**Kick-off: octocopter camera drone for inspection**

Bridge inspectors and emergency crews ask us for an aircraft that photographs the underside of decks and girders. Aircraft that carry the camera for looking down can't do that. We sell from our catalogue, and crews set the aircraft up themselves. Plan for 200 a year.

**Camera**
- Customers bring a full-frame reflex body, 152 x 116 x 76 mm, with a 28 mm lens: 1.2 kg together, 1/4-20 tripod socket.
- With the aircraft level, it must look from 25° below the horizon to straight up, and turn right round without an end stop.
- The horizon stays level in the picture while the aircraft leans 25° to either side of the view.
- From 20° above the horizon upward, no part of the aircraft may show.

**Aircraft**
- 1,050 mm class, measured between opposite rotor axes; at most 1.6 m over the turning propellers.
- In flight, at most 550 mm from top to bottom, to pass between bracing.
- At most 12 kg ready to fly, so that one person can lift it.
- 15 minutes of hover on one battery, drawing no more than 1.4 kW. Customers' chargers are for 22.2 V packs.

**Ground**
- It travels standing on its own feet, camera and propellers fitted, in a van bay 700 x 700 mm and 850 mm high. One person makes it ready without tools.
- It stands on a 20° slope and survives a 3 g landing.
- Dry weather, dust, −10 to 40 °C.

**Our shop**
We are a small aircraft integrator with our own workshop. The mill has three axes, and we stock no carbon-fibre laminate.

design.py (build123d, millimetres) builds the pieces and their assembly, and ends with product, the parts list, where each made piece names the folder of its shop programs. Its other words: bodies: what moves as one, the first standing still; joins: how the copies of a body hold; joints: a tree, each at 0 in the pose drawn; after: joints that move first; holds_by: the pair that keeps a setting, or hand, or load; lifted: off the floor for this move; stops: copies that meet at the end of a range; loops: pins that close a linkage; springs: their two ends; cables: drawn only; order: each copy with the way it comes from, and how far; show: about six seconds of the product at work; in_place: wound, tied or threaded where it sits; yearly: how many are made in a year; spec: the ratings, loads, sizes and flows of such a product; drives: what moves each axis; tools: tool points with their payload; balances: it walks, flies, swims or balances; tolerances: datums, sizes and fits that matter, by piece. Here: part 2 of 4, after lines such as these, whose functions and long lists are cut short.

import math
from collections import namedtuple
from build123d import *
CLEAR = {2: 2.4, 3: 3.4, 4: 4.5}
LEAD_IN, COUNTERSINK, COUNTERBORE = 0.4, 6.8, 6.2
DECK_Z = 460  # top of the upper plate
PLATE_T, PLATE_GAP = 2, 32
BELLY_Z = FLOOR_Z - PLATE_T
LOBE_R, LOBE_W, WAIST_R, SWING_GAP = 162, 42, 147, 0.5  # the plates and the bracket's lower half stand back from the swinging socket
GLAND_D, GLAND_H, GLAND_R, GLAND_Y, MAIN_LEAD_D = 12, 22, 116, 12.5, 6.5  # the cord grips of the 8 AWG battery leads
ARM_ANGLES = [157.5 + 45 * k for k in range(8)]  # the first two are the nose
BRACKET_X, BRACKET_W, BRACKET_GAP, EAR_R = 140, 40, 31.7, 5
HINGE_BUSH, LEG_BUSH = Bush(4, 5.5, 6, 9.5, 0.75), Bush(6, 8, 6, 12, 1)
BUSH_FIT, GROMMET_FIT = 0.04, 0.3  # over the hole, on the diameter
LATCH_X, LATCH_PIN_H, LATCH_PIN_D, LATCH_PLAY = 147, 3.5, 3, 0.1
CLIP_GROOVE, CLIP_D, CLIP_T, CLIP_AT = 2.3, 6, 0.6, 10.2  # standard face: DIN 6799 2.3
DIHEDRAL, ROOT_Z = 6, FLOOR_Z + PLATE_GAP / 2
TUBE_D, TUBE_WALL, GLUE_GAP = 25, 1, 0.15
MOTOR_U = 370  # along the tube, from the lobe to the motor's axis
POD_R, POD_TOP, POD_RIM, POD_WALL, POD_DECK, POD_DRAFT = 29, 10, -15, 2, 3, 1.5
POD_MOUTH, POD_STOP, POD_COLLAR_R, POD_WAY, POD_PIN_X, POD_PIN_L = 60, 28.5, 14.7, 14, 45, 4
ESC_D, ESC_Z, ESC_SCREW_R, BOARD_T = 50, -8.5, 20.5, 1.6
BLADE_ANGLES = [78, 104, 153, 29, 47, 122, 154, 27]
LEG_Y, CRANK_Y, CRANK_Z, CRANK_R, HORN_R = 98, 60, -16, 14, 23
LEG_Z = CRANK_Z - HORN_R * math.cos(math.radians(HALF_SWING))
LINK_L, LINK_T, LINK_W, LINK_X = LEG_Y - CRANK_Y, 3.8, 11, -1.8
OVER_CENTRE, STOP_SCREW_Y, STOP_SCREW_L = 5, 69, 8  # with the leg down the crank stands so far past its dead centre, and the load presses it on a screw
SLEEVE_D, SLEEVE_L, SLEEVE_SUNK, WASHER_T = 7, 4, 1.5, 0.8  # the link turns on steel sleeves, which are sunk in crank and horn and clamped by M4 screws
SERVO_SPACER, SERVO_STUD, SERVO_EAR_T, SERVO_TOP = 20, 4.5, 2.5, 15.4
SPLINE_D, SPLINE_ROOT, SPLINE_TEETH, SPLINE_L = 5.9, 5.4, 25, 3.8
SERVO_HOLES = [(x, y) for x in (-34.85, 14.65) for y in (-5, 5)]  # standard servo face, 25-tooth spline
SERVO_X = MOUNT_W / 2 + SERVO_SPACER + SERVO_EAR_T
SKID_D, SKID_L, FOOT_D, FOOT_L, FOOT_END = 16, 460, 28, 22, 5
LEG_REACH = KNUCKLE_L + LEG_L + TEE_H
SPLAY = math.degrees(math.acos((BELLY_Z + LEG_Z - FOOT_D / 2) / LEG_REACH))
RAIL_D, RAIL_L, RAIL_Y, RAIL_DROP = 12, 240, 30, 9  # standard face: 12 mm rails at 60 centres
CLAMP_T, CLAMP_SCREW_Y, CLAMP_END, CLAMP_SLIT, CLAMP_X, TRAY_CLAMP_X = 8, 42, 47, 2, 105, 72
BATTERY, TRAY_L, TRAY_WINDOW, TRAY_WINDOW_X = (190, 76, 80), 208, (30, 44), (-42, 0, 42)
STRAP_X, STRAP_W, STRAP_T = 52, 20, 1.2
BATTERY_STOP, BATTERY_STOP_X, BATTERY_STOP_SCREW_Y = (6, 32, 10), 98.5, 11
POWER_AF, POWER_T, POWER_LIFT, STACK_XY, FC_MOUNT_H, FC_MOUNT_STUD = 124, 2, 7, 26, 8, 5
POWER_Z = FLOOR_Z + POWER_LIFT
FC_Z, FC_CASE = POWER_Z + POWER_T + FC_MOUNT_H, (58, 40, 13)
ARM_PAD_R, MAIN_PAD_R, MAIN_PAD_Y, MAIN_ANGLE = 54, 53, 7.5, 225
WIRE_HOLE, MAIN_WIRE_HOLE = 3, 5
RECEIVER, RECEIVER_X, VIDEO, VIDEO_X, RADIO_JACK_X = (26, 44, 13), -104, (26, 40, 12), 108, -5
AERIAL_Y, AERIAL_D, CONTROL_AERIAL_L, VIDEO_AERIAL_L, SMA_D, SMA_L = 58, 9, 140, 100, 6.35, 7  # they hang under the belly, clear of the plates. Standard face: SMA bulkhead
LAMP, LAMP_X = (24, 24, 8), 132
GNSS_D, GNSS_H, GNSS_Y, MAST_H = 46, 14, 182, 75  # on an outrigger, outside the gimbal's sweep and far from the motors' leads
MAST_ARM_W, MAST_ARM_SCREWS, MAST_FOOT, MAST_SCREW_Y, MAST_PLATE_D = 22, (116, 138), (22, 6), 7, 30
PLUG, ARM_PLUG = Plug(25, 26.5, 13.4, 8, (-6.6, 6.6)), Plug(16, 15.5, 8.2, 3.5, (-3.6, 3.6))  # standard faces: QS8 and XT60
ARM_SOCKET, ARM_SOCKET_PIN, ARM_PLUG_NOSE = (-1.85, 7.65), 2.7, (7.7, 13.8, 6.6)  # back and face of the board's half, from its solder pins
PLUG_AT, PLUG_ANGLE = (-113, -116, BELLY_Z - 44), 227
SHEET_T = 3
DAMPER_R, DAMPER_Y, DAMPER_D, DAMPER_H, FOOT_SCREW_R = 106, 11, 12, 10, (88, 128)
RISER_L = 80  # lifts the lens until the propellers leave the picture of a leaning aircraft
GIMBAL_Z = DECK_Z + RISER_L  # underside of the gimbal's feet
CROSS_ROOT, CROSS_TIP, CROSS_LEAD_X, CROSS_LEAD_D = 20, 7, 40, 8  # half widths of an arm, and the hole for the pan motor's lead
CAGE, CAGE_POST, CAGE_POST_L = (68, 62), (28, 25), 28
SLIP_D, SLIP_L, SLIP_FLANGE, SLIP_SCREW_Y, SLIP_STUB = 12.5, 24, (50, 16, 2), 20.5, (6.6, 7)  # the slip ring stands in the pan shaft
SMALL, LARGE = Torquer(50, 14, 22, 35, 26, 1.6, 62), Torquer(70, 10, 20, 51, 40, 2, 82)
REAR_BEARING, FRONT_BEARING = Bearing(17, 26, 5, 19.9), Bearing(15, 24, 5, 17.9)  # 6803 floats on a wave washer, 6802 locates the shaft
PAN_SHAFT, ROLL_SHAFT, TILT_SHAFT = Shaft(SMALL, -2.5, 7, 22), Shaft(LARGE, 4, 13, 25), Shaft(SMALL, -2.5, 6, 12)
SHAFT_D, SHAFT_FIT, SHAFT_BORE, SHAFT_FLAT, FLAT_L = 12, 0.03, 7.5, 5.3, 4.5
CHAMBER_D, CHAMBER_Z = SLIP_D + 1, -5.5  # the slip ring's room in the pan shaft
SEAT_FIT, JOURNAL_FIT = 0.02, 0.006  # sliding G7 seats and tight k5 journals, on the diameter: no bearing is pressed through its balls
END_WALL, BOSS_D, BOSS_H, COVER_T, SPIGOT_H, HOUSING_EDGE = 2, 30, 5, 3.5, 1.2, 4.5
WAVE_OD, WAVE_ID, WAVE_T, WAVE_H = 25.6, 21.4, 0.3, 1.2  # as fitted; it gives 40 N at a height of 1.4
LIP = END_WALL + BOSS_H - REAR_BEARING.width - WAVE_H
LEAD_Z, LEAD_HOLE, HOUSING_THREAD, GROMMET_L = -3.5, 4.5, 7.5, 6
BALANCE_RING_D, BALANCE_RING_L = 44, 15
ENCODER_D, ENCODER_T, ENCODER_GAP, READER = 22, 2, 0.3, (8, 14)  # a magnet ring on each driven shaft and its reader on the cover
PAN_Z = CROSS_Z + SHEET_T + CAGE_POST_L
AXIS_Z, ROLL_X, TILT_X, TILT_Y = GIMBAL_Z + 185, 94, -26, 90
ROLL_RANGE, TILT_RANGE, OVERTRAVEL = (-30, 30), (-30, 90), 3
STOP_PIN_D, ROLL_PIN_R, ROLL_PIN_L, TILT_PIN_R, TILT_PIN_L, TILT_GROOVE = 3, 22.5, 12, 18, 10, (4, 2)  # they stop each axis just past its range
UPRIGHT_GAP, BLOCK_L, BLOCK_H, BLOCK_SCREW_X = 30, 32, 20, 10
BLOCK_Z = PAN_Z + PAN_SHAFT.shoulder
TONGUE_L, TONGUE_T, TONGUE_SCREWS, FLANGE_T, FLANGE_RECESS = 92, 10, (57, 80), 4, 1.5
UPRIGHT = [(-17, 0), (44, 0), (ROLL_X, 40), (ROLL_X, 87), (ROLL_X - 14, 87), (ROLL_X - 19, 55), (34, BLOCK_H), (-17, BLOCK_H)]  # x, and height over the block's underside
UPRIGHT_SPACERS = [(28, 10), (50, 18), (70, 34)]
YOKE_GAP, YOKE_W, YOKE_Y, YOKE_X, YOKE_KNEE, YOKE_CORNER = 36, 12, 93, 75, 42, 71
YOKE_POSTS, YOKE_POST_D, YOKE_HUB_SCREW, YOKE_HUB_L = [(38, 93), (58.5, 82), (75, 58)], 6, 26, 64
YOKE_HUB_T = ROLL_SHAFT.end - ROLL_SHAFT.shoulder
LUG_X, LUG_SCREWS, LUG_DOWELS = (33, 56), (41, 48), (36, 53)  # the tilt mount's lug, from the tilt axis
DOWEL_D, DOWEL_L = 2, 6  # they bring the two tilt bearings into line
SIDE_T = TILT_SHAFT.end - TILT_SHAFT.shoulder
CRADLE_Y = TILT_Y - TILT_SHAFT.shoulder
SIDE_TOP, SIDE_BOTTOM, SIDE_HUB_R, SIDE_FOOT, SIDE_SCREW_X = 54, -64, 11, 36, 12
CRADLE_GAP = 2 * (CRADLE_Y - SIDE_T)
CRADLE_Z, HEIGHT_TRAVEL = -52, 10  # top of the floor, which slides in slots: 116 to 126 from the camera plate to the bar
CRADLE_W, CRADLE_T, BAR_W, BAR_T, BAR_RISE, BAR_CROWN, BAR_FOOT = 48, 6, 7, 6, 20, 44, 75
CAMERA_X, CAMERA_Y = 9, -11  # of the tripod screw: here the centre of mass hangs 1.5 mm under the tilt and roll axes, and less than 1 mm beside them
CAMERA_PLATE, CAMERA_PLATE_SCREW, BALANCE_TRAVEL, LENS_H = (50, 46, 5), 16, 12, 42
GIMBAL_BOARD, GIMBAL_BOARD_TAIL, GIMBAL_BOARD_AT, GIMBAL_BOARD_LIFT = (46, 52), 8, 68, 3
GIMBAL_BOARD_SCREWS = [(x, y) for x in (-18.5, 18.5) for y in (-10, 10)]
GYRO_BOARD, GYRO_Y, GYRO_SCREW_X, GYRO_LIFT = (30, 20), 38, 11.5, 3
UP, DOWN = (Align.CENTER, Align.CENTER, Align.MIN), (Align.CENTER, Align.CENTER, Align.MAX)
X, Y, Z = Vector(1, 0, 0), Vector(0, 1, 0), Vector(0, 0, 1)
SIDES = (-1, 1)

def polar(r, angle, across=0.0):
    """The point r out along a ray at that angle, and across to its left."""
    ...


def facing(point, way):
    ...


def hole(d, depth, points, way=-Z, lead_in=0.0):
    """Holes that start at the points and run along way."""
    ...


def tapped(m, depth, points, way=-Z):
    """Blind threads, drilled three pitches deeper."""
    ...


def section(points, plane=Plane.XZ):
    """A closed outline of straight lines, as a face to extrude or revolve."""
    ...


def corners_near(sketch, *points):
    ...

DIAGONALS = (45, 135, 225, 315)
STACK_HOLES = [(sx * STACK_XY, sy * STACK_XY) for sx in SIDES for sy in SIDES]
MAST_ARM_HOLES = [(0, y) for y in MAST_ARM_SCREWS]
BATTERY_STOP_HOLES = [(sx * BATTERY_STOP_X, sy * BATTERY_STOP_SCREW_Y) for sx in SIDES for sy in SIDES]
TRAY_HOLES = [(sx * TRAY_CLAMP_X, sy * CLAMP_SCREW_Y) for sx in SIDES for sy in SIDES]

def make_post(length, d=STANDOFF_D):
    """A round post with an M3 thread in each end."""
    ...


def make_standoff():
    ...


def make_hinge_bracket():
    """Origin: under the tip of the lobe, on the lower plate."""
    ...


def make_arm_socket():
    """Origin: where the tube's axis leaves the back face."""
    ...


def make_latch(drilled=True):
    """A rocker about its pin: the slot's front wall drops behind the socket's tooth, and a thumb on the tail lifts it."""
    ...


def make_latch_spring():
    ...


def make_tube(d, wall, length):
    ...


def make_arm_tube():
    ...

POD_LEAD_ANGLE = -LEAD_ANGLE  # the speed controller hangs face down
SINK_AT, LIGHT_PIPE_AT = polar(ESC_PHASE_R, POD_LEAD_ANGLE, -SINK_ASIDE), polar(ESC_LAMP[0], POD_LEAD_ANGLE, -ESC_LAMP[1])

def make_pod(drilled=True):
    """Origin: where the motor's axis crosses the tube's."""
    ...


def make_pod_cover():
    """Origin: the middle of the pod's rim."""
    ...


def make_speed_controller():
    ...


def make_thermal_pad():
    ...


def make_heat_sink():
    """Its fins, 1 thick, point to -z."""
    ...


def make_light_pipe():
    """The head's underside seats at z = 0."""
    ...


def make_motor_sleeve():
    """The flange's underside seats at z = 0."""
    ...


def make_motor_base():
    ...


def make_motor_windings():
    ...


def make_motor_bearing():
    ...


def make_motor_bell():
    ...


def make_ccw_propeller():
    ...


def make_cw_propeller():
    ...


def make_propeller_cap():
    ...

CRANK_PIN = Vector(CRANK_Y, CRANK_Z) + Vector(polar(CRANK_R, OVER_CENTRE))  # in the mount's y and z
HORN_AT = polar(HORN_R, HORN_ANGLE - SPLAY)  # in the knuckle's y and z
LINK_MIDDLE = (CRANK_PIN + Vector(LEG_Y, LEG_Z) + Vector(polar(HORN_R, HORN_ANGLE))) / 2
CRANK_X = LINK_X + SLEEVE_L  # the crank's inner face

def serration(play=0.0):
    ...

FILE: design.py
def make_skid_foot():
    """A rubber cap, stretched over the skid's end at z = 0."""
    with BuildPart() as foot:
        with Locations((0, 0, FOOT_END)):
            Cylinder(FOOT_D / 2, FOOT_L, align=DOWN)
        fillet(foot.edges().group_by(Axis.Z)[-1], 6)
        fillet(foot.edges().group_by(Axis.Z)[0], 2)
        hole(SKID_D - 0.4, FOOT_L - FOOT_END, [(0, 0, FOOT_END - FOOT_L)], Z, 1)
    return foot.part


# ---------------------------------------------------------------- rails and battery
def make_rail():
    return make_tube(RAIL_D, TUBE_WALL, RAIL_L)


def make_rail_clamp():
    """Lies on its plate with y = 0; the screws that hold it there draw the slits shut."""
    ring, jaw = RAIL_DROP - 0.5, RAIL_DROP + 6
    with BuildPart() as clamp:
        with BuildSketch() as outline:
            Rectangle(2 * CLAMP_END, 6, align=(Align.CENTER, Align.MIN))
            for s in SIDES:
                with Locations((s * (RAIL_Y + CLAMP_END) / 2, jaw / 2)):
                    Rectangle(CLAMP_END - RAIL_Y, jaw)
                with Locations((s * RAIL_Y, RAIL_DROP)):
                    Circle(ring)
            fillet(corners_near(outline, *[(s * x, y) for s in SIDES for x, y in ((RAIL_Y - ring, 6), (RAIL_Y + 6, jaw))]), 3.2)
            for s in SIDES:
                with Locations((s * RAIL_Y, RAIL_DROP)):
                    Circle(RAIL_D / 2 + 0.025, mode=Mode.SUBTRACT)
                with Locations((s * CLAMP_END, RAIL_DROP)):
                    Rectangle(2 * (CLAMP_END - RAIL_Y), CLAMP_SLIT, mode=Mode.SUBTRACT)
        extrude(amount=CLAMP_T / 2, both=True)
        for face in SIDES:
            hole(RAIL_D + 0.05, LEAD_IN, [(s * RAIL_Y, RAIL_DROP, face * CLAMP_T / 2) for s in SIDES], -face * Z, LEAD_IN)
        hole(CLEAR[3], RAIL_DROP, [(s * CLAMP_SCREW_Y, 0, 0) for s in SIDES], Y)
        hole(3, jaw - RAIL_DROP, [(s * CLAMP_SCREW_Y, RAIL_DROP, 0) for s in SIDES], Y)
    return clamp.part


def make_battery_tray():
    with BuildPart() as tray:
        with BuildSketch() as outline:
            Rectangle(TRAY_L, BATTERY[1])
            with GridLocations(2 * TRAY_CLAMP_X, 0, 2, 1):
                Rectangle(2 * CLAMP_T, 2 * CLAMP_END + 2)
            fillet(outline.vertices(), 4)
            with Locations(*[(x, 0) for x in TRAY_WINDOW_X]):
                RectangleRounded(*TRAY_WINDOW, 6, mode=Mode.SUBTRACT)
            with Locations(*TRAY_HOLES, *BATTERY_STOP_HOLES):
                Circle(CLEAR[3] / 2, mode=Mode.SUBTRACT)
        extrude(amount=PLATE_T)
    return tray.part


def make_battery_stop():
    """Hangs under each end of the tray, so that the pack can't slide out of its straps. Nylon doesn't chafe the cells."""
    with BuildPart() as stop:
        with BuildSketch():
            RectangleRounded(*BATTERY_STOP[:2], 2)
        extrude(amount=-BATTERY_STOP[2])
        hole(3, BATTERY_STOP[2], [(0, s * BATTERY_STOP_SCREW_Y, 0) for s in SIDES])
    return stop.part


def make_battery():
    with BuildPart() as pack:
        Box(*BATTERY, align=DOWN)
        fillet(pack.edges(), 4)
    return pack.part


def make_strap():
    """Round tray and battery; origin on the tray's underside."""
    with BuildPart() as strap:
        with BuildSketch(Plane.YZ):
            with Locations((0, (PLATE_T - BATTERY[2]) / 2)):
                RectangleRounded(BATTERY[1] + 2 * STRAP_T, BATTERY[2] + PLATE_T + 2 * STRAP_T, STRAP_T)
                Rectangle(BATTERY[1], BATTERY[2] + PLATE_T, mode=Mode.SUBTRACT)
        extrude(amount=STRAP_W / 2, both=True)
    return strap.part


def make_plug_half(size, pins):
    """From the mating face at x = 0 to the solder cups. The half with the sockets is the live one."""
    with BuildPart() as plug:
        with BuildSketch(Plane.YZ) as outline:
            Rectangle(size.width, size.height)
            chamfer(outline.vertices().group_by(Axis.X)[-1], size.height / 4)  # the key
        extrude(amount=size.length if pins else -size.length)
        with Locations(*[facing((0, y, 0), -X) for y in size.poles]):
            Cylinder(size.pin / 2, size.length / 2, align=UP, mode=Mode.ADD if pins else Mode.SUBTRACT)
    return plug.part


def make_arm_lead_socket():
    """Lies on the power board; origin between its two solder pins."""
    (back, face), (length, width, height) = ARM_SOCKET, ARM_PLUG_NOSE
    with BuildPart() as socket:
        with Locations(((back + face) / 2, 0, 0)):
            Box(face - back, ARM_PLUG.width, ARM_PLUG.height, align=UP)
        with BuildSketch(Plane.YZ.offset(face)) as nose:
            with Locations((0, ARM_PLUG.height / 2)):
                Rectangle(width, height)
            chamfer(nose.vertices().group_by(Axis.X)[-1], height / 4)  # the key
        extrude(amount=length)
        hole(ARM_PLUG.pin - 0.04, length, [(face + length, y, ARM_PLUG.height / 2) for y in ARM_PLUG.poles], -X, LEAD_IN)
        with Locations(*[(0, y, 0) for y in ARM_PLUG.poles]):
            Cylinder(ARM_SOCKET_PIN / 2 - 0.1, POWER_T + 0.5, align=DOWN)
    return socket.part


def make_arm_lead_plug():
    """From its mouth at x = 0 to the solder cups."""
    length, width, height = ARM_PLUG_NOSE
    with BuildPart() as plug:
        Box(ARM_PLUG.length, ARM_PLUG.width, ARM_PLUG.height - 0.2, align=(Align.MIN, Align.CENTER, Align.CENTER))
        with BuildSketch(Plane.YZ) as mouth:
            Rectangle(width + 0.2, height + 0.2)
            chamfer(mouth.vertices().group_by(Axis.X)[-1], height / 4)
        extrude(amount=length + 0.1, mode=Mode.SUBTRACT)
        with Locations(*[facing((1, y, 0), X) for y in ARM_PLUG.poles]):
            Cylinder(ARM_PLUG.pin / 2, length, align=UP)
    return plug.part


def make_gland():
    """Its thread points to -z."""
    with BuildPart() as gland:
        with BuildSketch():
            RegularPolygon(7.5, 6, major_radius=False)
        extrude(amount=3.5)
        revolve(section([(0, -8), (GLAND_D / 2, -8), (GLAND_D / 2, 5.5), (8.35, 5.5), (8.35, 16), (7.9, 17.5), (GLAND_D / 2, GLAND_H), (0, GLAND_H)]), Axis.Z)
        hole(MAIN_LEAD_D, 2 * GLAND_H, [(0, 0, GLAND_H)])
    return gland.part


def make_thin_nut(d, flats, height):
    with BuildPart() as nut:
        with BuildSketch():
            RegularPolygon(flats / 2, 6, major_radius=False)
            Circle(d / 2, mode=Mode.SUBTRACT)
        extrude(amount=height)
    return nut.part


# ---------------------------------------------------------------- avionics
def make_power_board():
    with BuildPart() as board:
        with BuildSketch():
            RegularPolygon(POWER_AF / 2, 8, major_radius=False, rotation=0)
        extrude(amount=POWER_T)
        hole(3.2, POWER_T, [(*p, POWER_T) for p in STACK_HOLES])
        hole(ARM_SOCKET_PIN, POWER_T, [(*polar(ARM_PAD_R, a, y), POWER_T) for a in ARM_ANGLES for y in ARM_PLUG.poles])
        hole(MAIN_WIRE_HOLE, POWER_T, [(*polar(MAIN_PAD_R, MAIN_ANGLE, s * MAIN_PAD_Y), POWER_T) for s in SIDES])
    return board.part


def make_flight_controller():
    with BuildPart() as unit:
        with BuildSketch():
            RectangleRounded(2 * STACK_XY + 8, 2 * STACK_XY + 8, 4)
        extrude(amount=1.5)
        with BuildSketch():
            RectangleRounded(*FC_CASE[:2], 3)
        extrude(amount=FC_CASE[2])
        chamfer(unit.edges().group_by(Axis.Z)[-1], 1)
        with Locations(*[(0, s * FC_CASE[1] / 2, 7) for s in SIDES]):
            Box(40, 8, 5, mode=Mode.SUBTRACT)  # rows of sockets
        with Locations(*[(s * FC_CASE[0] / 2, 0, 7) for s in SIDES]):
            Box(8, 24, 5, mode=Mode.SUBTRACT)
        hole(CLEAR[3], 2, [(*p, 2) for p in STACK_HOLES])
    return unit.part


def make_radio(size, side):
    """side."""
    with BuildPart() as unit:
        Box(*size, align=UP)
        fillet(unit.edges().filter_by(Axis.Z), 2)
        with Locations((size[0] / 2, 0, size[2] / 2)):
            Box(8, 16, 5, mode=Mode.SUBTRACT)  # socket
        with Locations(facing((RADIO_JACK_X, side * size[1] / 2, size[2] / 2), side * Y)):
            Cylinder(2, 4, align=UP)
    return unit.part


def make_aerial(length):
    """A sleeve dipole whose radiating half hangs lowest. Its shoulder seats at z = 0, and its thread points to +z."""
    with BuildPart() as aerial:
        revolve(section([(0, SMA_L), (SMA_D / 2, SMA_L), (SMA_D / 2, 0), (AERIAL_D / 2, 0), (AERIAL_D / 2, -20), (3.5, -26), (3, -length), (0, -length)]), Axis.Z)
        fillet(aerial.edges().group_by(Axis.Z)[0], 2)
    return aerial.part


def make_status_lamp():
    with BuildPart() as lamp:
        Box(*LAMP, align=DOWN)
        fillet(lamp.edges().filter_by(Axis.Z), 4)
        fillet(lamp.edges().group_by(Axis.Z)[0], 2)
    return lamp.part


MAST_HOLES = [(0, GNSS_Y + s * MAST_SCREW_Y) for s in SIDES]


def make_mast_arm():
    """In the aircraft's x and y."""
    ends = (MAST_ARM_SCREWS[0] - 7, GNSS_Y + 14)
    with BuildPart() as arm:
        with BuildSketch():
            with Locations((0, sum(ends) / 2)):
                RectangleRounded(MAST_ARM_W, ends[1] - ends[0], 8)
            with Locations(*MAST_ARM_HOLES, *MAST_HOLES):
                Circle(CLEAR[3] / 2, mode=Mode.SUBTRACT)
        extrude(amount=SHEET_T)
    return arm.part


def make_mast():
    (foot, t), plate = MAST_FOOT, MAST_PLATE_D / 2
    with BuildPart() as mast:
        revolve(section([(0, 0), (foot / 2, 0), (foot / 2, t), (4, t), (4, t + 8), (2.5, t + 8), (2.5, MAST_H - 9), (4, MAST_H - 9), (4, MAST_H - 1.5), (plate, MAST_H - 1.5), (plate, MAST_H),
                         (0, MAST_H)]), Axis.Z)
        hole(3, t, [(0, s * MAST_SCREW_Y, t) for s in SIDES])
    return mast.part


def make_gnss():
    with BuildPart() as unit:
        Cylinder(GNSS_D / 2, GNSS_H, align=UP)
        fillet(unit.edges().group_by(Axis.Z)[-1], 6)
    return unit.part


def make_rubber_mount(d, height, stud=0.0):
    """A waisted rubber body between two M3 ends: tapped above, tapped or with a stud below."""
    with BuildPart() as mount:
        with BuildSketch(Plane.XZ):
            with BuildLine():
                Polyline((d / 2, height - 1.5), (d / 2, height), (0, height), (0, 0), (d / 2, 0), (d / 2, 1.5))
                ThreePointArc((d / 2, 1.5), (d * 0.42, height / 2), (d / 2, height - 1.5))
            make_face()
        revolve(axis=Axis.Z)
        hole(3, 4.2, [(0, 0, height)])
        if stud:
            Cylinder(1.5, stud, align=DOWN)
        else:
            hole(3, 4.2, [(0, 0, 0)], Z)
    return mount.part


# ---------------------------------------------------------------- gimbal motors
def depth(motor):
    """Of the housing's bore: the windings and 1 mm at each end."""
    return motor.length + 2


def housing_holes(motor):
    return [polar((motor.housing + motor.od) / 4, a) for a in DIAGONALS]


def housing_profile(motor):
    """Radius and height of the housing's inside, from its mouth to the cable hole."""
    r, floor, seat = motor.od / 2 + 0.025, -depth(motor), -(depth(motor) + motor.stack) / 2
    back, bearing = floor - END_WALL - BOSS_H, (REAR_BEARING.od + SEAT_FIT) / 2
    return [(r + LEAD_IN, 0), (r, -LEAD_IN), (r, seat), (r - motor.rim + 0.6, seat), (r - motor.rim + 0.6, floor), (bearing + LEAD_IN, floor),
            (bearing, floor - LEAD_IN), (bearing, back + LIP), (REAR_BEARING.od / 2 - 2, back + LIP), (REAR_BEARING.od / 2 - 2, back)]


def make_housing(motor):
    r, end = motor.housing / 2, -depth(motor) - END_WALL
    with BuildPart() as housing:
        with BuildSketch(Plane.XZ) as wall:
            Polygon(*housing_profile(motor), (BOSS_D / 2 - 0.5, end - BOSS_H), (BOSS_D / 2, end - BOSS_H + 0.5), (BOSS_D / 2, end), (r, end), (r, -0.5), (r - 0.5, 0), align=None)
            fillet(corners_near(wall, (r, end)), HOUSING_EDGE)
        revolve(axis=Axis.Z)
        tapped(3, HOUSING_THREAD, [(*p, 0) for p in housing_holes(motor)])
        hole(LEAD_HOLE, r, [(0, 0, LEAD_Z)], X)
    return housing.part


def make_motor_housing():
    return make_housing(SMALL)


def make_roll_housing():
    return make_housing(LARGE)


def shaft_steps(shaft):
    """Diameter and upper end of each step, from the rear journal to the output."""
    m = shaft.motor
    floor, rotor = -depth(m), -(depth(m) + m.stack + 4) / 2
    return [(REAR_BEARING.bore + JOURNAL_FIT, floor), (REAR_BEARING.inner - 0.4, rotor - 1.5), (m.bore + 3, rotor), (m.bore - 0.04, rotor + m.stack + 3.5),
            (FRONT_BEARING.inner - 0.4, shaft.bearing), (FRONT_BEARING.bore + JOURNAL_FIT, shaft.shoulder), (SHAFT_D - SHAFT_FIT, shaft.end)]


def shaft_profile(shaft):
    z, points, steps = -depth(shaft.motor) - REAR_BEARING.width, [], shaft_steps(shaft)
    for k, (d, top) in enumerate(steps):
        points += [(d / 2 - LEAD_IN, z), (d / 2, z + LEAD_IN)] if k == 0 else [(d / 2, z)]
        points += [(d / 2, top - LEAD_IN), (d / 2 - LEAD_IN, top)] if k in (3, 5, 6) else [(d / 2, top)]
        z = top
    return points


def make_shaft(shaft):
    """Hollow for the cables, with a flat for the set screw."""
    outside = shaft_profile(shaft)
    with BuildPart() as part:
        revolve(section([(SHAFT_BORE / 2, outside[0][1]), *outside, (SHAFT_BORE / 2, shaft.end)]), Axis.Z)
        if shaft is PAN_SHAFT:
            hole(CHAMBER_D, CHAMBER_Z - outside[0][1], [(0, 0, outside[0][1])], Z, LEAD_IN)
        with Locations((SHAFT_FLAT + 1, 0, (shaft.shoulder + shaft.end) / 2)):
            Box(2, SHAFT_D, FLAT_L, mode=Mode.SUBTRACT)
    return part.part


def make_pan_shaft():
    return make_shaft(PAN_SHAFT)


def make_roll_shaft():
    return make_shaft(ROLL_SHAFT)


def make_tilt_shaft():
    return make_shaft(TILT_SHAFT)


def close_motor(shaft, thick):
    """What every motor's cover has: a spigot for the housing, the front bearing's seat and four screw holes."""
    m, start = shaft.motor, min(shaft.bearing, 0)
    with Locations((0, 0, -SPIGOT_H / 2)):
        Cylinder(m.od / 2 - 0.025, SPIGOT_H)
        Cylinder(m.od / 2 - 1.2, SPIGOT_H, mode=Mode.SUBTRACT)
    if start:
        Cylinder(FRONT_BEARING.od / 2 + 2.5, -start, align=DOWN)
    hole(FRONT_BEARING.od + SEAT_FIT, shaft.bearing + FRONT_BEARING.width - start, [(0, 0, start)], Z, LEAD_IN)
    hole(FRONT_BEARING.od - 4, 20, [(0, 0, start)], Z)
    hole(CLEAR[3], thick, [(*p, 0) for p in housing_holes(m)], Z)


def make_stator(motor):
    with BuildPart() as stack:
        Cylinder(motor.od / 2, motor.stack)
        Cylinder(motor.gap_d / 2, motor.stack, mode=Mode.SUBTRACT)
        with PolarLocations(motor.gap_d / 2, 18):
            Box(2.4, 1.2, motor.stack, mode=Mode.SUBTRACT)  # slot mouths
    return stack.part


def make_windings(motor):
    tall, outer, inner = (motor.length - motor.stack) / 2, motor.od / 2 - motor.rim, motor.gap_d / 2 + 1.3
    with BuildPart() as windings:
        for s in SIDES:
            a, b = s * motor.stack / 2, s * motor.length / 2
            revolve(section([(inner, a), (outer, a), (outer, b - s), (outer - 1, b), (inner + 1, b), (inner, b - s)]), Axis.Z)
            with Locations((0, 0, b)):
                with PolarLocations((outer + inner) / 2, 18):
                    Box(outer - inner + 2, 0.9, 1.5 * tall, mode=Mode.SUBTRACT)  # between the coils
    return windings.part


def make_rotor(motor):
    outer = motor.gap_d / 2 - 0.6
    with BuildPart() as rotor:
        Cylinder(outer, motor.stack + 4)
        Cylinder(motor.bore / 2, motor.stack + 4, mode=Mode.SUBTRACT)
        with PolarLocations(outer, 20):
            Box(4, 0.5, motor.stack + 4, mode=Mode.SUBTRACT)  # between the magnets
    return rotor.part


def make_balance_ring():
    """Sits on the idler's shaft where the rotor would, and weighs against the tilt motor about the roll axis."""
    with BuildPart() as ring:
        Cylinder(BALANCE_RING_D / 2, BALANCE_RING_L, align=UP)
        chamfer(ring.edges().group_by(Axis.Z)[-1], LEAD_IN)
        hole(SMALL.bore, BALANCE_RING_L, [(0, 0, BALANCE_RING_L)], lead_in=LEAD_IN)
    return ring.part


BALL_W, BALL_H, BALL_PLAY = 1.2, 0.5, 0.03  # the balls, drawn as a ridge inside the outer ring, keep the two rings together


def make_inner_ring(bearing):
    """Its groove takes the outer ring's balls."""
    r, low, high = bearing.inner / 2, (bearing.width - BALL_W) / 2 - BALL_PLAY, (bearing.width + BALL_W) / 2 + BALL_PLAY
    with BuildPart() as ring:
        revolve(section([(bearing.bore / 2, 0), (r, 0), (r, low), (r - BALL_H, low), (r - BALL_H, high), (r, high), (r, bearing.width), (bearing.bore / 2, bearing.width)]), Axis.Z)
    return ring.part


def make_outer_ring(bearing):
    r, low, high = bearing.inner / 2 + BALL_PLAY, (bearing.width - BALL_W) / 2, (bearing.width + BALL_W) / 2
    with BuildPart() as ring:
        revolve(section([(r, 0), (bearing.od / 2, 0), (bearing.od / 2, bearing.width), (r, bearing.width), (r, high), (r - BALL_H, high), (r - BALL_H, low), (r, low)]), Axis.Z)
    return ring.part


def make_wave_washer():
    rise = (WAVE_H - WAVE_T) / 2
    rims = [Edge.make_spline([(*polar(d / 2, a), rise + rise * math.cos(math.radians(3 * a))) for a in range(0, 360, 10)], periodic=True) for d in (WAVE_ID, WAVE_OD)]
    with BuildPart() as washer:
        extrude(Face.make_surface_from_curves(*rims), WAVE_T, dir=(0, 0, 1))
    return washer.part


def make_encoder_ring():
    return make_tube(ENCODER_D, (ENCODER_D - FRONT_BEARING.bore - 0.04) / 2, ENCODER_T)


def make_encoder_reader():
    """Origin: on the shaft's axis."""
    with BuildPart() as reader:
        with Locations(((ENCODER_D + READER[0]) / 2 + ENCODER_GAP, 0, 0)):
            Box(*READER, ENCODER_T, align=UP)
    return reader.part


def make_slip_ring_case():
    """The flange's face seats at z = 0."""
    with BuildPart() as case:
        with BuildSketch():
            SlotOverall(*SLIP_FLANGE[:2], rotation=90)
        extrude(amount=-SLIP_FLANGE[2])
        Cylinder(SLIP_D / 2, SLIP_L, align=UP)
        chamfer(case.edges().group_by(Axis.Z)[-1], LEAD_IN)
        hole(SLIP_STUB[0] + 0.1, SLIP_L - 4, [(0, 0, SLIP_L)])
        hole(CLEAR[3], SLIP_FLANGE[2], [(0, s * SLIP_SCREW_Y, 0) for s in SIDES])
    return case.part


def make_slip_ring_rotor():
    """Its stub is pushed into the pan shaft's rubber grommet, which turns it and forgives a small offset."""
    with BuildPart() as rotor:
        with Locations((0, 0, 4.05)):
            Cylinder(SLIP_STUB[0] / 2, SLIP_L + SLIP_STUB[1] - 4.05, align=UP)
        chamfer(rotor.edges().group_by(Axis.Z)[-1], LEAD_IN)
    return rotor.part


# ---------------------------------------------------------------- gimbal frame
DAMPER_HOLES = [polar(DAMPER_R, a, s * DAMPER_Y) for a in DIAGONALS for s in SIDES]
SLIP_HOLES = [(0, s * SLIP_SCREW_Y) for s in SIDES]
CAGE_HOLES = [(sx * CAGE_POST[0], sy * CAGE_POST[1]) for sx in SIDES for sy in SIDES]


def make_gimbal_riser():
    return make_post(RISER_L)


def make_gimbal_foot():
    """Origin: between its two dampers."""
    screws = [(r - DAMPER_R, 0) for r in FOOT_SCREW_R]
    with BuildPart() as foot:
        with BuildSketch() as outline:
            Polygon((screws[0][0] - 8, 0), (0, -DAMPER_Y - 10), (screws[1][0] + 9, 0), (0, DAMPER_Y + 10), align=None)
            fillet(outline.vertices(), 5)
        extrude(amount=SHEET_T)
        hole(CLEAR[3], SHEET_T, [(*p, SHEET_T) for p in screws])
        hole(CLEAR[3], SHEET_T, [(0, s * DAMPER_Y, 0) for s in SIDES], Z, (COUNTERSINK - CLEAR[3]) / 2)  # countersunk for ISO 10642
    return foot.part


def make_cross_plate(drilled=True):
    with BuildPart() as plate:
        with BuildSketch() as outline:
            RectangleRounded(2 * CROSS_LEAD_X + 16, CAGE[1] + 10, 5)
            for a in DIAGONALS:
                Polygon(polar(30, a, -CROSS_ROOT), polar(DAMPER_R, a, -CROSS_TIP), polar(DAMPER_R, a, CROSS_TIP), polar(30, a, CROSS_ROOT), align=None)
            with PolarLocations(DAMPER_R, 4, DIAGONALS[0]):
                SlotCenterToCenter(2 * DAMPER_Y, DAMPER_D + 3, rotation=90)
            fillet([v for v in outline.vertices() if math.hypot(v.X, v.Y) < DAMPER_R - DAMPER_D / 2 - 0.9], 2)
            Circle(BOSS_D / 2 + 0.5, mode=Mode.SUBTRACT)
            with Locations((CROSS_LEAD_X, 0)):
                Circle(CROSS_LEAD_D / 2, mode=Mode.SUBTRACT)
            with Locations(*DAMPER_HOLES, *CAGE_HOLES):
                Circle(CLEAR[3] / 2, mode=Mode.SUBTRACT)
        extrude(amount=SHEET_T)
        if drilled:
            hole(3, SHEET_T, [(*p, SHEET_T) for p in SLIP_HOLES])
    return plate.part


def make_cage_post():
    return make_post(CAGE_POST_L)


def make_pan_cover():
    with BuildPart() as cover:
        with BuildSketch():
            RectangleRounded(*CAGE, 6)
        extrude(amount=COVER_T)
        close_motor(PAN_SHAFT, COVER_T)
        hole(CLEAR[3], COVER_T, [(*p, 0) for p in CAGE_HOLES], Z)
    return cover.part


PAN_SET_Z = (PAN_SHAFT.end - PAN_SHAFT.shoulder) / 2


def make_pan_block():
    with BuildPart() as block:
        with BuildSketch():
            RectangleRounded(BLOCK_L, UPRIGHT_GAP, 2)
        extrude(amount=BLOCK_H)
        hole(SHAFT_D, BLOCK_H, [(0, 0, 0)], Z, LEAD_IN)
        hole(3, BLOCK_L / 2, [(0, 0, PAN_SET_Z)], -X)
        for s in SIDES:
            tapped(3, 6.5, [(x * BLOCK_SCREW_X, s * UPRIGHT_GAP / 2, BLOCK_H / 2) for x in SIDES], -s * Y)
    return block.part


UPRIGHT_HOLES = [*[(s * BLOCK_SCREW_X, BLOCK_H / 2) for s in SIDES], *UPRIGHT_SPACERS, *[(ROLL_X - TONGUE_T / 2, AXIS_Z - x - BLOCK_Z) for x in TONGUE_SCREWS]]


def make_upright_plate():
    with BuildPart() as plate:
        with BuildSketch() as outline:
            Polygon(*UPRIGHT, align=None)
            fillet(corners_near(outline, *[UPRIGHT[k] for k in (1, 2, 5, 6)]), 16)
            fillet(corners_near(outline, *[UPRIGHT[k] for k in (0, 3, 4, 7)]), 4)
            with Locations(*UPRIGHT_HOLES):
                Circle(CLEAR[3] / 2, mode=Mode.SUBTRACT)
        extrude(amount=SHEET_T)
    return plate.part


def make_upright_spacer():
    return make_post(UPRIGHT_GAP)


def make_roll_mount():
    """The roll motor's cover, with a tongue toward +x that stands between the upright plates."""
    with BuildPart() as mount:
        with BuildSketch() as flange:
            Circle(LARGE.housing / 2)
            Rectangle(TONGUE_L, UPRIGHT_GAP, align=(Align.MIN, Align.CENTER))
            fillet(corners_near(flange, *[(LARGE.housing / 2 - 3, s * UPRIGHT_GAP / 2) for s in SIDES]), 4.2)
        extrude(amount=FLANGE_T)
        with BuildSketch():
            Circle(UPRIGHT_GAP / 2)
            Rectangle(TONGUE_L, UPRIGHT_GAP, align=(Align.MIN, Align.CENTER))
        extrude(amount=TONGUE_T)
        with BuildSketch(Plane.XY.offset(TONGUE_T)):
            with Locations((35, 0)):
                RectangleRounded(30, UPRIGHT_GAP - 8, 4.5)
        extrude(amount=FLANGE_T - TONGUE_T, mode=Mode.SUBTRACT)
        with BuildSketch():
            Circle(LARGE.od / 2 - 2)
            Circle(UPRIGHT_GAP / 2 + 1, mode=Mode.SUBTRACT)
        extrude(amount=FLANGE_RECESS, mode=Mode.SUBTRACT)  # saves weight
        close_motor(ROLL_SHAFT, FLANGE_T)
        for s in SIDES:
            tapped(3, 6.5, [(x, s * UPRIGHT_GAP / 2, TONGUE_T / 2) for x in TONGUE_SCREWS], -s * Y)
        tapped(3, 6.5, [(GIMBAL_BOARD_AT + x, y, 0) for x, y in GIMBAL_BOARD_SCREWS], Z)
    return mount.part


def make_gimbal_board():
    with BuildPart() as board:
        with Locations((GIMBAL_BOARD_TAIL / 2, 0, 0)):
            Box(GIMBAL_BOARD[0] + GIMBAL_BOARD_TAIL, GIMBAL_BOARD[1], BOARD_T, align=UP)
        hole(3.2, BOARD_T, [(*p, BOARD_T) for p in GIMBAL_BOARD_SCREWS])
    return board.part


ROLL_PIN_ANGLE = math.degrees(math.asin((UPRIGHT_GAP + STOP_PIN_D) / 2 / ROLL_PIN_R)) + ROLL_RANGE[1] + OVERTRAVEL  # the pins stop on the tongue's flanks
ROLL_PINS, ROLL_PIN_SUNK = [polar(ROLL_PIN_R, s * ROLL_PIN_ANGLE) for s in SIDES], 6


def make_yoke_hub():
    """On the roll shaft, whose axis is z; the yoke plates lie on its x faces."""
    with BuildPart() as hub:
        with BuildSketch():
            RectangleRounded(YOKE_GAP, YOKE_HUB_L, 1)
            with GridLocations(0, 28, 1, 2):
                RectangleRounded(YOKE_GAP - 10, 9, 4.2, mode=Mode.SUBTRACT)
        extrude(amount=YOKE_HUB_T)
        hole(SHAFT_D, YOKE_HUB_T, [(0, 0, 0)], Z, LEAD_IN)
        hole(3, YOKE_GAP / 2, [(0, 0, YOKE_HUB_T / 2)], X)
        hole(STOP_PIN_D, YOKE_HUB_T, [(*p, 0) for p in ROLL_PINS], Z)
        for s in SIDES:
            tapped(4, 9.5, [(s * YOKE_GAP / 2, y * YOKE_HUB_SCREW, YOKE_HUB_T / 2) for y in SIDES], -s * X)
    return hub.part


YOKE_POST_HOLES = [(x, s * y) for s in SIDES for x, y in YOKE_POSTS]
YOKE_DOWEL_HOLES = [(TILT_X + x, s * YOKE_Y) for s in SIDES for x in LUG_DOWELS]
YOKE_LUG_HOLES = [(TILT_X + x, s * YOKE_Y) for s in SIDES for x in LUG_SCREWS]


def make_yoke_plate(drilled=True):
    """In the gimbal's x and y."""
    half = [(TILT_X + LUG_X[0] - 1, YOKE_Y), (YOKE_KNEE, YOKE_Y), (YOKE_X, YOKE_CORNER)]
    with BuildPart() as plate:
        with BuildSketch() as outline:
            with BuildLine():
                FilletPolyline(*[(x, -y) for x, y in half], *half[::-1], radius=YOKE_W)
            trace(line_width=YOKE_W)
            fillet(outline.vertices().group_by(Axis.X)[0], 2)
            with Locations(*YOKE_POST_HOLES, *YOKE_LUG_HOLES):
                Circle(CLEAR[3] / 2, mode=Mode.SUBTRACT)
            with Locations(*[(YOKE_X, s * YOKE_HUB_SCREW) for s in SIDES]):
                Circle(CLEAR[4] / 2, mode=Mode.SUBTRACT)
        extrude(amount=PLATE_T)
        if drilled:
            hole(DOWEL_D + 0.03, PLATE_T, [(*p, PLATE_T) for p in YOKE_DOWEL_HOLES])
    return plate.part


def make_yoke_post():
    return make_post(YOKE_GAP, YOKE_POST_D)


# The groove's round ends meet the pin when its centre is past theirs by the play
TILT_GROOVE_PLAY = math.degrees((TILT_GROOVE[0] - STOP_PIN_D) / 2 / TILT_PIN_R)
TILT_GROOVE_ENDS = (-90 + TILT_RANGE[0] - OVERTRAVEL + TILT_GROOVE_PLAY, -90 + TILT_RANGE[1] + OVERTRAVEL - TILT_GROOVE_PLAY)
LUG_EYE_D, DOWEL_HOLE = 14, 7


def make_tilt_mount():
    """The tilt housing's cover, with a lug that stands between the yoke plates."""
    reach = YOKE_Y + YOKE_W / 2 - TILT_Y
    with BuildPart() as mount:
        with BuildSketch() as flange:
            Circle(SMALL.housing / 2)
            Rectangle(LUG_X[1], YOKE_GAP, align=(Align.MIN, Align.CENTER))
            fillet(corners_near(flange, *[(SMALL.housing / 2 - 6, s * YOKE_GAP / 2) for s in SIDES]), 6)
        extrude(amount=COVER_T)
        with Locations((sum(LUG_X) / 2, 0, 0)):
            Box(LUG_X[1] - LUG_X[0], YOKE_GAP, reach, align=DOWN)
        close_motor(TILT_SHAFT, COVER_T)
        hole(LUG_EYE_D, reach + COVER_T, [(sum(LUG_X) / 2, 0, COVER_T)])
        with BuildSketch(Plane.XY.offset(COVER_T)):
            SlotArc(CenterArc((0, 0), TILT_PIN_R, TILT_GROOVE_ENDS[0], TILT_GROOVE_ENDS[1] - TILT_GROOVE_ENDS[0], mode=Mode.PRIVATE), TILT_GROOVE[0])  # for the stop pin, on the idler's side
        extrude(amount=-TILT_GROOVE[1], mode=Mode.SUBTRACT)
        for s in SIDES:
            tapped(3, 7, [(x, s * YOKE_GAP / 2, TILT_Y - YOKE_Y) for x in LUG_SCREWS], -s * Y)
            hole(DOWEL_D, DOWEL_HOLE, [(x, s * YOKE_GAP / 2, TILT_Y - YOKE_Y) for x in LUG_DOWELS], -s * Y)
    return mount.part


FLOOR_SCREW_Z = CRADLE_Z - CRADLE_T / 2

def make_cradle_side():
    """On the tilt shaft, whose axis is z; y is up."""
    top, foot = [(s * BAR_W / 2, SIDE_TOP) for s in SIDES], [(s * SIDE_FOOT / 2, SIDE_BOTTOM) for s in SIDES]
    with BuildPart() as side:
        with BuildSketch() as outline:
            Polygon(*foot, (SIDE_HUB_R, 0), *top[::-1], (-SIDE_HUB_R, 0), align=None)
            with Locations((0, SIDE_BOTTOM / 2 - 3)):
                SlotOverall(44, 13, rotation=90, mode=Mode.SUBTRACT)
            with Locations(*[(s * SIDE_SCREW_X, FLOOR_SCREW_Z) for s in SIDES]):
                SlotCenterToCenter(HEIGHT_TRAVEL, CLEAR[3], rotation=90, mode=Mode.SUBTRACT)
        extrude(amount=SIDE_T)
        hole(SHAFT_D, SIDE_T, [(0, 0, 0)], Z, LEAD_IN)
        hole(3, SIDE_FOOT / 2, [(0, 0, SIDE_T / 2)], X)
        tapped(3, 7, [(0, SIDE_TOP, SIDE_T / 2)], -Y)
        hole(STOP_PIN_D, SIDE_T, [(0, TILT_PIN_R, 0)], Z)
    return side.part


def make_cradle_floor():
    """Its slots let the camera plate slide fore and aft until the camera balances."""
    with BuildPart() as floor:
        with BuildSketch():
            RectangleRounded(CRADLE_W, CRADLE_GAP, 3)
            with Locations(*[(CAMERA_X, CAMERA_Y + s * CAMERA_PLATE_SCREW) for s in SIDES]):
                SlotCenterToCenter(BALANCE_TRAVEL, CLEAR[4], mode=Mode.SUBTRACT)
            with Locations((CAMERA_X, CAMERA_Y)):
                SlotCenterToCenter(BALANCE_TRAVEL, 13, mode=Mode.SUBTRACT)
            for y, length in ((-CRADLE_GAP / 2 + 27, 32), (GYRO_Y - 16, 22), (CRADLE_GAP / 2 - 23, 24)):
                with Locations((0, y)):
                    RectangleRounded(CRADLE_W - 10, length, 5, mode=Mode.SUBTRACT)
        extrude(amount=CRADLE_T)
        for s in SIDES:
            tapped(3, 7.5, [(x * SIDE_SCREW_X, s * CRADLE_GAP / 2, CRADLE_T / 2) for x in SIDES], -s * Y)
        hole(2, CRADLE_T, [(s * GYRO_SCREW_X, GYRO_Y, CRADLE_T) for s in SIDES])
    return floor.part


def make_camera_plate():
    with BuildPart() as plate:
        with BuildSketch():
            RectangleRounded(*CAMERA_PLATE[:2], 4)
        extrude(amount=CAMERA_PLATE[2])
        hole(6.6, CAMERA_PLATE[2], [(0, 0, 0)], Z)  # standard face: 1/4-20 UNC tripod screw
        hole(4, CAMERA_PLATE[2], [(0, s * CAMERA_PLATE_SCREW, 0) for s in SIDES], Z)
    return plate.part


def make_top_bar():
    """A bridge over the camera's prism. Origin: between its feet."""
    half = [(CRADLE_Y, BAR_T / 2), (BAR_FOOT, BAR_T / 2), (BAR_CROWN, BAR_RISE + BAR_T / 2)]
    with BuildPart() as bar:
        with BuildSketch(Plane.YZ):
            with BuildLine():
                FilletPolyline(*[(-y, z) for y, z in half], *half[::-1], radius=8)
            trace(line_width=BAR_T)
        extrude(amount=BAR_W / 2, both=True)
        hole(CLEAR[3], BAR_T, [(0, s * (CRADLE_Y - SIDE_T / 2), BAR_T) for s in SIDES])
        hole(3, BAR_T, [(0, CAMERA_Y, BAR_RISE + BAR_T)])
    return bar.part


def make_gyro_board():
    with BuildPart() as board:
        Box(*GYRO_BOARD, BOARD_T, align=UP)
        hole(2.2, BOARD_T, [(s * GYRO_SCREW_X, 0, BOARD_T) for s in SIDES])
    return board.part


# ---------------------------------------------------------------- camera
# A full-frame body, 152 wide, 116 high and 76 deep. Origin: the tripod socket. Rows: height, front, back, left, right, corner radius
CAMERA_BODY = [(0, -22, 29, -63, 83, 10), (4, -24, 31, -65, 85, 12), (44, -24, 32, -65, 85, 13), (84, -23, 31, -65, 85, 14), (92, -20, 28, -61, 81, 14), (96, -14, 23, -53, 73, 13)]
CAMERA_GRIP = [(2, -35, 0, 50, 84, 13), (38, -38, 0, 48, 86, 15), (74, -36, 0, 49, 86, 14), (86, -33, 0, 52, 83, 12), (92, -24, 0, 56, 78, 8)]
CAMERA_PRISM = [(78, -27, 30, -38, 38, 14), (98, -28, 30, -31, 31, 12), (109, -24, 29, -22, 22, 10), (114, -16, 26, -15, 15, 7)]
SHOE_Z, LENS_X, LENS_D, LENS_L = 116, -28, 66, 63
MODE_DIAL, STRAP_LUGS = (4, -49), (-62, 82)
GLASS_R, GLASS_Z = 21, LENS_L - 9


def camera_loft(rows):
    return Solid.make_loft([(Pos((a + b) / 2, (c + d) / 2, z) * RectangleRounded(b - a, d - c, r)).wire() for z, a, b, c, d, r in rows])


def bayonet(play=0.0):
    """The lens's throat and the claws behind the mount's lip."""
    with BuildPart() as claws:
        revolve(section([(0, 0), (25 + play, 0), (25 + play, play - 2), (27 + play, play - 2), (27 + play, -4 - play), (0, -4 - play)]), Axis.Z)
    return claws.part


def make_camera():
    shells, mount = [camera_loft(rows) for rows in (CAMERA_BODY, CAMERA_GRIP, CAMERA_PRISM)], bayonet(0.02)
    with BuildPart() as camera:
        add(shells)
        with Locations(facing((LENS_X, 0, LENS_H), X)):
            Cylinder(LENS_D / 2 + 1, 14, align=UP)  # lens mount
        with Locations(facing((LENS_X, 0, LENS_H), -X)):
            add(mount, mode=Mode.SUBTRACT)
        with Locations((0, 0, SHOE_Z)):
            Box(24, 20, 4, align=DOWN)  # hot shoe
        with BuildSketch(Plane.YZ.offset(22)):
            with Locations((0, 95)):
                RectangleRounded(42, 28, 7)  # eyecup
            with Locations((64, 70)):
                RectangleRounded(26, 30, 8)  # thumb rest
        extrude(amount=16)
        with Locations((38, 0, 95)):
            Box(8, 22, 15, mode=Mode.SUBTRACT)
        with Locations((33, -8, 40)):
            Box(5, 76, 54, mode=Mode.SUBTRACT)  # screen
        with Locations((*MODE_DIAL, 88)):
            Cylinder(9.5, 15, align=UP)
        hole(14, 1, [(*MODE_DIAL, 103)])
        with Locations((*MODE_DIAL, 102)):
            Cylinder(2.5, 1.5, align=UP)  # its lock button
        with Locations(*[(4, y, 88) for y in STRAP_LUGS]):
            Box(14, 4, 6)
        with Locations((5, 54, 96)):
            Box(22, 30, 1.6, mode=Mode.SUBTRACT)  # top display
        with Locations((-26, 68, 84)):
            Cylinder(4.5, 8, align=UP)  # shutter button
        with Locations(facing((-20, -42, LENS_H), -X)):
            Cylinder(5, 7, align=UP)  # lens release
        hole(6.35, 6, [(0, 0, 0)], Z)
    return camera.part


def make_lens():
    r, claws = LENS_D / 2, bayonet()
    with BuildPart() as lens:
        revolve(section([(0, 0), (r - 2, 0), (r - 2, 2), (r, 3.5), (r, 26), (r - 0.8, 26), (r - 0.8, 27.5), (r + 0.5, 27.5), (r + 0.5, 45), (r - 1.2, 45), (r - 1.2, 47),
                         (r - 0.3, 47), (r - 0.3, 52), (r - 2, 53), (r - 2, LENS_L), (r - 4, LENS_L), (r - 4, LENS_L - 4), (GLASS_R - 1, LENS_L - 6), (GLASS_R - 1, LENS_L - 7),
                         (GLASS_R, LENS_L - 7), (GLASS_R, GLASS_Z), (0, GLASS_Z)]), Axis.Z)
        add(claws)
        with Locations((r, 0, 15)):
            Box(3, 22, 10, mode=Mode.SUBTRACT)  # distance window
    return lens.part


def make_lens_glass():
    with BuildPart() as glass:
        with BuildSketch(Plane.XZ):
            with BuildLine():
                Polyline((0, 6), (0, 0), (GLASS_R, 0), (GLASS_R, 2), (GLASS_R - 1.2, 2))
                RadiusArc((GLASS_R - 1.2, 2), (0, 6), -52)
            make_face()
        revolve(axis=Axis.Z)
    return glass.part


# ---------------------------------------------------------------- standard parts
def make_screw(m, length, head_d, head_h, key, dome):
    with BuildPart() as screw:
        with BuildSketch(Plane.XZ):
            with BuildLine():
                Polyline((0, head_h), (0, -length), (0.38 * m, -length), (m / 2, 0.12 * m - length), (m / 2, 0), (head_d / 2, 0), (head_d / 2, 0.15 * head_h if dome else 0.9 * head_h))
                if dome:
                    RadiusArc((head_d / 2, 0.15 * head_h), (0.65 * key, head_h), -0.62 * head_d)
                else:
                    Line((head_d / 2, 0.9 * head_h), (head_d / 2 - 0.1 * head_h, head_h))
                Line((0.65 * key if dome else head_d / 2 - 0.1 * head_h, head_h), (0, head_h))
            make_face()
        revolve(axis=Axis.Z)
        key_socket(key, head_h, 0.6 * head_h)
    return screw.part


def key_socket(key, top, deep):
    extrude(Plane.XY.offset(top) * Face(Wire.make_polygon([(*polar(key / math.sqrt(3), 60 * k), 0) for k in range(6)])), -deep, mode=Mode.SUBTRACT)


def make_button_screw(m, length):
    return make_screw(m, length, 1.9 * m, 0.55 * m, {3: 2, 4: 2.5}[m], True)


def make_countersunk_screw(length):
    with BuildPart() as screw:
        revolve(section([(0, 0), (3.36, 0), (1.5, -1.86), (1.5, 0.3 - length), (1.2, -length), (0, -length)]), Axis.Z)
        key_socket(2, 0, 1.1)
    return screw.part


def make_set_screw(m, length):
    with BuildPart() as screw:
        revolve(section([(0, 0), (m / 2, 0), (m / 2, 0.12 * m - length), (0.38 * m, -length), (0, -length)]), Axis.Z)
        key_socket(m / 2, 0, m / 2)
    return screw.part


def make_hexagon_standoff(length, stud):
    """M3; its stud points to -z."""
    with BuildPart() as standoff:
        with BuildSketch():
            RegularPolygon(2.75, 6, major_radius=False)
        extrude(amount=length)
        Cylinder(1.5, stud, align=DOWN)
        hole(3, 7, [(0, 0, length)])
    return standoff.part


def make_dowel(d, length):
    with BuildPart() as pin:
        Cylinder(d / 2, length, align=UP)
        chamfer(pin.edges().filter_by(GeomType.CIRCLE), 0.1 * d)
    return pin.part


def make_latch_pin():
    """A headed pin with a groove for its clip. The head's underside is at z = 0."""
    r, groove, end = LATCH_PIN_D / 2 - 0.015, CLIP_GROOVE / 2, CLIP_AT + CLIP_T + 0.05
    with BuildPart() as pin:
        revolve(section([(0, 1), (2.5, 1), (2.5, 0), (r, 0), (r, -CLIP_AT), (groove, -CLIP_AT), (groove, -end), (r, -end), (r, -end - 0.8), (r - 0.4, -end - 1.2), (0, -end - 1.2)]), Axis.Z)
    return pin.part


def make_latch_clip():
    with BuildPart() as clip:
        with BuildSketch():
            Circle(CLIP_D / 2)
            Circle(CLIP_GROOVE / 2, mode=Mode.SUBTRACT)
            Polygon((0, -0.8), (CLIP_D / 2, -1.3), (CLIP_D / 2, 1.3), (0, 0.8), align=None, mode=Mode.SUBTRACT)
        extrude(amount=CLIP_T)
    return clip.part


def make_shoulder_screw(d, length, m, thread, head_d, head_h):
    """Origin: the step from the shoulder to the thread."""
    with BuildPart() as screw:
        revolve(section([(0, -thread), (0.38 * m, -thread), (m / 2, 0.12 * m - thread), (m / 2, 0), (d / 2 - 0.2, 0), (d / 2 - 0.01, 0.2), (d / 2 - 0.01, length),
                         (head_d / 2, length), (head_d / 2, length + head_h - 0.3), (head_d / 2 - 0.3, length + head_h), (0, length + head_h)]), Axis.Z)
        key_socket(d / 2, length + head_h, head_h / 2)
    return screw.part


def make_thumb_screw(length):
    with BuildPart() as screw:
        Cylinder(1.5, length, align=DOWN)
        Cylinder(6, 2.5, align=UP)
        chamfer(screw.edges().group_by(Axis.Z)[-1], 0.4)
    return screw.part


def make_lock_nut(m, flats, hexagon, height):
    with BuildPart() as nut:
        with BuildSketch():
            RegularPolygon(flats / 2, 6, major_radius=False)
        extrude(amount=hexagon)
        with Locations((0, 0, hexagon)):
            Cone(0.47 * flats, 0.4 * flats, height - hexagon, align=UP)
        hole(m, height, [(0, 0, height)])
    return nut.part


def make_bush(bush):
    """The flange's underside seats at z = 0."""
    inner, outer, end = bush.bore / 2 + 0.01, (bush.od + BUSH_FIT) / 2, bush.t - bush.length
    with BuildPart() as part:
        revolve(section([(inner, bush.t), (inner, end), (bush.od / 2 - 0.3, end), (outer, end + 0.5), (outer, 0), (bush.flange / 2, 0), (bush.flange / 2, bush.t - 0.3),
                         (bush.flange / 2 - 0.3, bush.t)]), Axis.Z)
    return part.part


def make_spring_pin(d, length):
    with BuildPart() as pin:
        Cylinder(d / 2, length, align=UP)
        chamfer(pin.edges().filter_by(GeomType.CIRCLE), 0.1 * d)
        hole(0.6 * d, length, [(0, 0, length)])
        with Locations((d / 2, 0, 0)):
            Box(d, 0.2, length, align=UP, mode=Mode.SUBTRACT)
    return pin.part


def make_grommet(d, bore, length):
    """Lines a metal hole of diameter d that a cable runs through. The collar's underside seats at z = 0."""
    r = (d + GROMMET_FIT) / 2
    with BuildPart() as grommet:
        revolve(section([(bore / 2, 1), (bore / 2, -length), (d / 2 - 0.1, -length), (r, 0.6 - length), (r, 0), (r + 1, 0), (r + 1, 1)]), Axis.Z)
    return grommet.part


def make_servo_case():
    """Origin: on the output's axis, at the underside of the ears."""
    with BuildPart() as case:
        with Locations((-10.1, 0, -26.7)):
            Box(40.4, 20, 36.7, align=UP)
        fillet(case.edges().filter_by(Axis.Z), 1.5)
        with Locations((-10.1, 0, 0)):
            Box(54.5, 18.5, SERVO_EAR_T, align=UP)
        Cylinder(6.5, SERVO_TOP - SPLINE_L, align=UP)
        hole(SPLINE_D + 0.1, 5, [(0, 0, SERVO_TOP - SPLINE_L)])
        hole(CLEAR[3], SERVO_EAR_T, [(*p, 0) for p in SERVO_HOLES], Z)
    return case.part


def make_servo_output():
    with BuildPart() as output:
        with Locations((0, 0, SERVO_TOP - SPLINE_L)):
            Cylinder(SPLINE_D / 2, 4.9, align=DOWN)
        extrude(section(serration(), Plane.XY.offset(SERVO_TOP - SPLINE_L)), SPLINE_L)
        hole(3, 6, [(0, 0, SERVO_TOP)])
    return output.part


# ---------------------------------------------------------------- places
ARMS = [Rot(0, 0, a) for a in ARM_ANGLES]
ROOTS = [arm * Pos(LOBE_R, 0, ROOT_Z) for arm in ARMS]
PODS = [root * Rot(0, -DIHEDRAL, 0) * Pos(MOTOR_U, 0, 0) for root in ROOTS]
MOTORS = [pod * Pos(0, 0, POD_TOP) for pod in PODS]
ROTORS = [motor * Rot(0, 0, blade - a) for motor, blade, a in zip(MOTORS, BLADE_ANGLES, ARM_ANGLES)]
LATCHES = [arm * Pos(LATCH_X, 0, DECK_Z + LATCH_PIN_H) for arm in ARMS]
MOUNTS = [Rot(0, 0, a) * Pos(0, 0, BELLY_Z) for a in (0, 180)]
KNUCKLES = [mount * Pos(0, LEG_Y, LEG_Z) * Rot(SPLAY, 0, 0) for mount in MOUNTS]
TEES = [knuckle * Pos(0, 0, -LEG_REACH) for knuckle in KNUCKLES]
SERVOS = [mount * Plane((SERVO_X, CRANK_Y, CRANK_Z), -Y, -X).location for mount in MOUNTS]
CRANKS = [mount * Plane((CRANK_X, CRANK_Y, CRANK_Z), Y, X).location * Rot(0, 0, OVER_CENTRE) for mount in MOUNTS]
LINKS = [mount * Plane((CRANK_X - (SLEEVE_L + LINK_T) / 2, LINK_MIDDLE.X, LINK_MIDDLE.Y), (0, LINK_MIDDLE.X - CRANK_PIN.X, LINK_MIDDLE.Y - CRANK_PIN.Y), X).location for mount in MOUNTS]
FEET = [Rot(0, 0, a) * Pos(DAMPER_R, 0, GIMBAL_Z) for a in DIAGONALS]
PLUG_PLACE = Pos(*PLUG_AT) * Rot(0, 0, PLUG_ANGLE)
ARM_SOCKETS = [arm * Pos(ARM_PAD_R, 0, POWER_Z + POWER_T) for arm in ARMS]
ARM_PLUGS = [socket * Pos(ARM_SOCKET[1], 0, ARM_PLUG.height / 2) for socket in ARM_SOCKETS]
SINKS = [pod * Pos(*SINK_AT, ESC_Z) * Rot(0, 0, POD_LEAD_ANGLE) for pod in PODS]
LINK_ENDS = [end for crank, knuckle in zip(CRANKS, KNUCKLES) for end in (crank * facing((CRANK_R, 0, 0), -Z), knuckle * facing((LINK_X, *HORN_AT), X))]
PAN = Pos(0, 0, PAN_Z)
ROLL = Plane((ROLL_X, 0, AXIS_Z), -Z, -X).location
TILTS = [Plane((TILT_X, s * TILT_Y, AXIS_Z), X, -s * Y).location for s in SIDES]  # the idler, then the driven side
CRADLE_SIDES = [Plane((TILT_X, s * CRADLE_Y, AXIS_Z), s * X, -s * Y).location for s in SIDES]
CRADLE = Pos(TILT_X, 0, AXIS_Z)
CAMERA = CRADLE * Pos(CAMERA_X, CAMERA_Y, CRADLE_Z + CAMERA_PLATE[2])
LENS = CAMERA * Plane((LENS_X, 0, LENS_H), polar(1, -35)[0] * Z + polar(1, -35)[1] * Y, -X).location
GIMBAL_BOARD_PLACE = ROLL * Pos(GIMBAL_BOARD_AT, 0, -GIMBAL_BOARD_LIFT) * Rot(180, 0, 0)
GYRO_PLACE = CRADLE * Pos(0, GYRO_Y, CRADLE_Z - CRADLE_T - GYRO_LIFT) * Rot(0, 180, 0)
DRIVES = [(PAN, PAN_SHAFT), (ROLL, ROLL_SHAFT), (TILTS[0], TILT_SHAFT), (TILTS[1], TILT_SHAFT)]
HOUSINGS = [place * Rot(0, 0, a) for (place, _), a in zip(DRIVES, (0, -90, 90, -90))]  # each turned about its own axis to aim its lead hole
DRIVEN = (0, 1, 3)  # these have a motor, and cables run through their shafts
GROMMETS = (2, 2, 0, 1)  # in each shaft; beside the camera there is no room for a collar, and a flush bush lines the bore
ENCODERS = [PAN * Pos(0, 0, COVER_T), ROLL * Pos(0, 0, TONGUE_T), TILTS[1] * Pos(0, 0, COVER_T) * Rot(0, 0, 90)]
SET_SCREW_L, SHOE_SCREW_L = 6, 12

if __name__ == "__main__":
    m3 = {length: make_button_screw(3, length) for length in (5, 6, 8, 10, 12, 16, 25)}
    m4 = {length: make_button_screw(4, length) for length in (10, 12)}
    m3_nut = make_lock_nut(3, 5.5, 2.4, 4)
    bracket, socket, latch, spring, arm_tube = make_hinge_bracket(), make_arm_socket(), make_latch(), make_latch_spring(), make_arm_tube()
    standoff, pod, cover, controller = make_standoff(), make_pod(), make_pod_cover(), make_speed_controller()
    base, windings, bell, motor_bearing = make_motor_base(), make_motor_windings(), make_motor_bell(), make_motor_bearing()
    ccw, cw, cap = make_ccw_propeller(), make_cw_propeller(), make_propeller_cap()
    hinge_bush, hinge_screw, latch_pin, pod_pin = make_bush(HINGE_BUSH), make_shoulder_screw(4, BRACKET_W, 3, 7, 7, 3), make_latch_pin(), make_spring_pin(3, POD_PIN_L)
    cover_screw, arm_plug, arm_plug_socket = make_screw(2.2, 9.5, 4.2, 1.8, 1.4, True), make_arm_lead_plug(), make_arm_lead_socket()
    latch_clip, motor_sleeve, thermal_pad, heat_sink, light_pipe = make_latch_clip(), make_motor_sleeve(), make_thermal_pad(), make_heat_sink(), make_light_pipe()
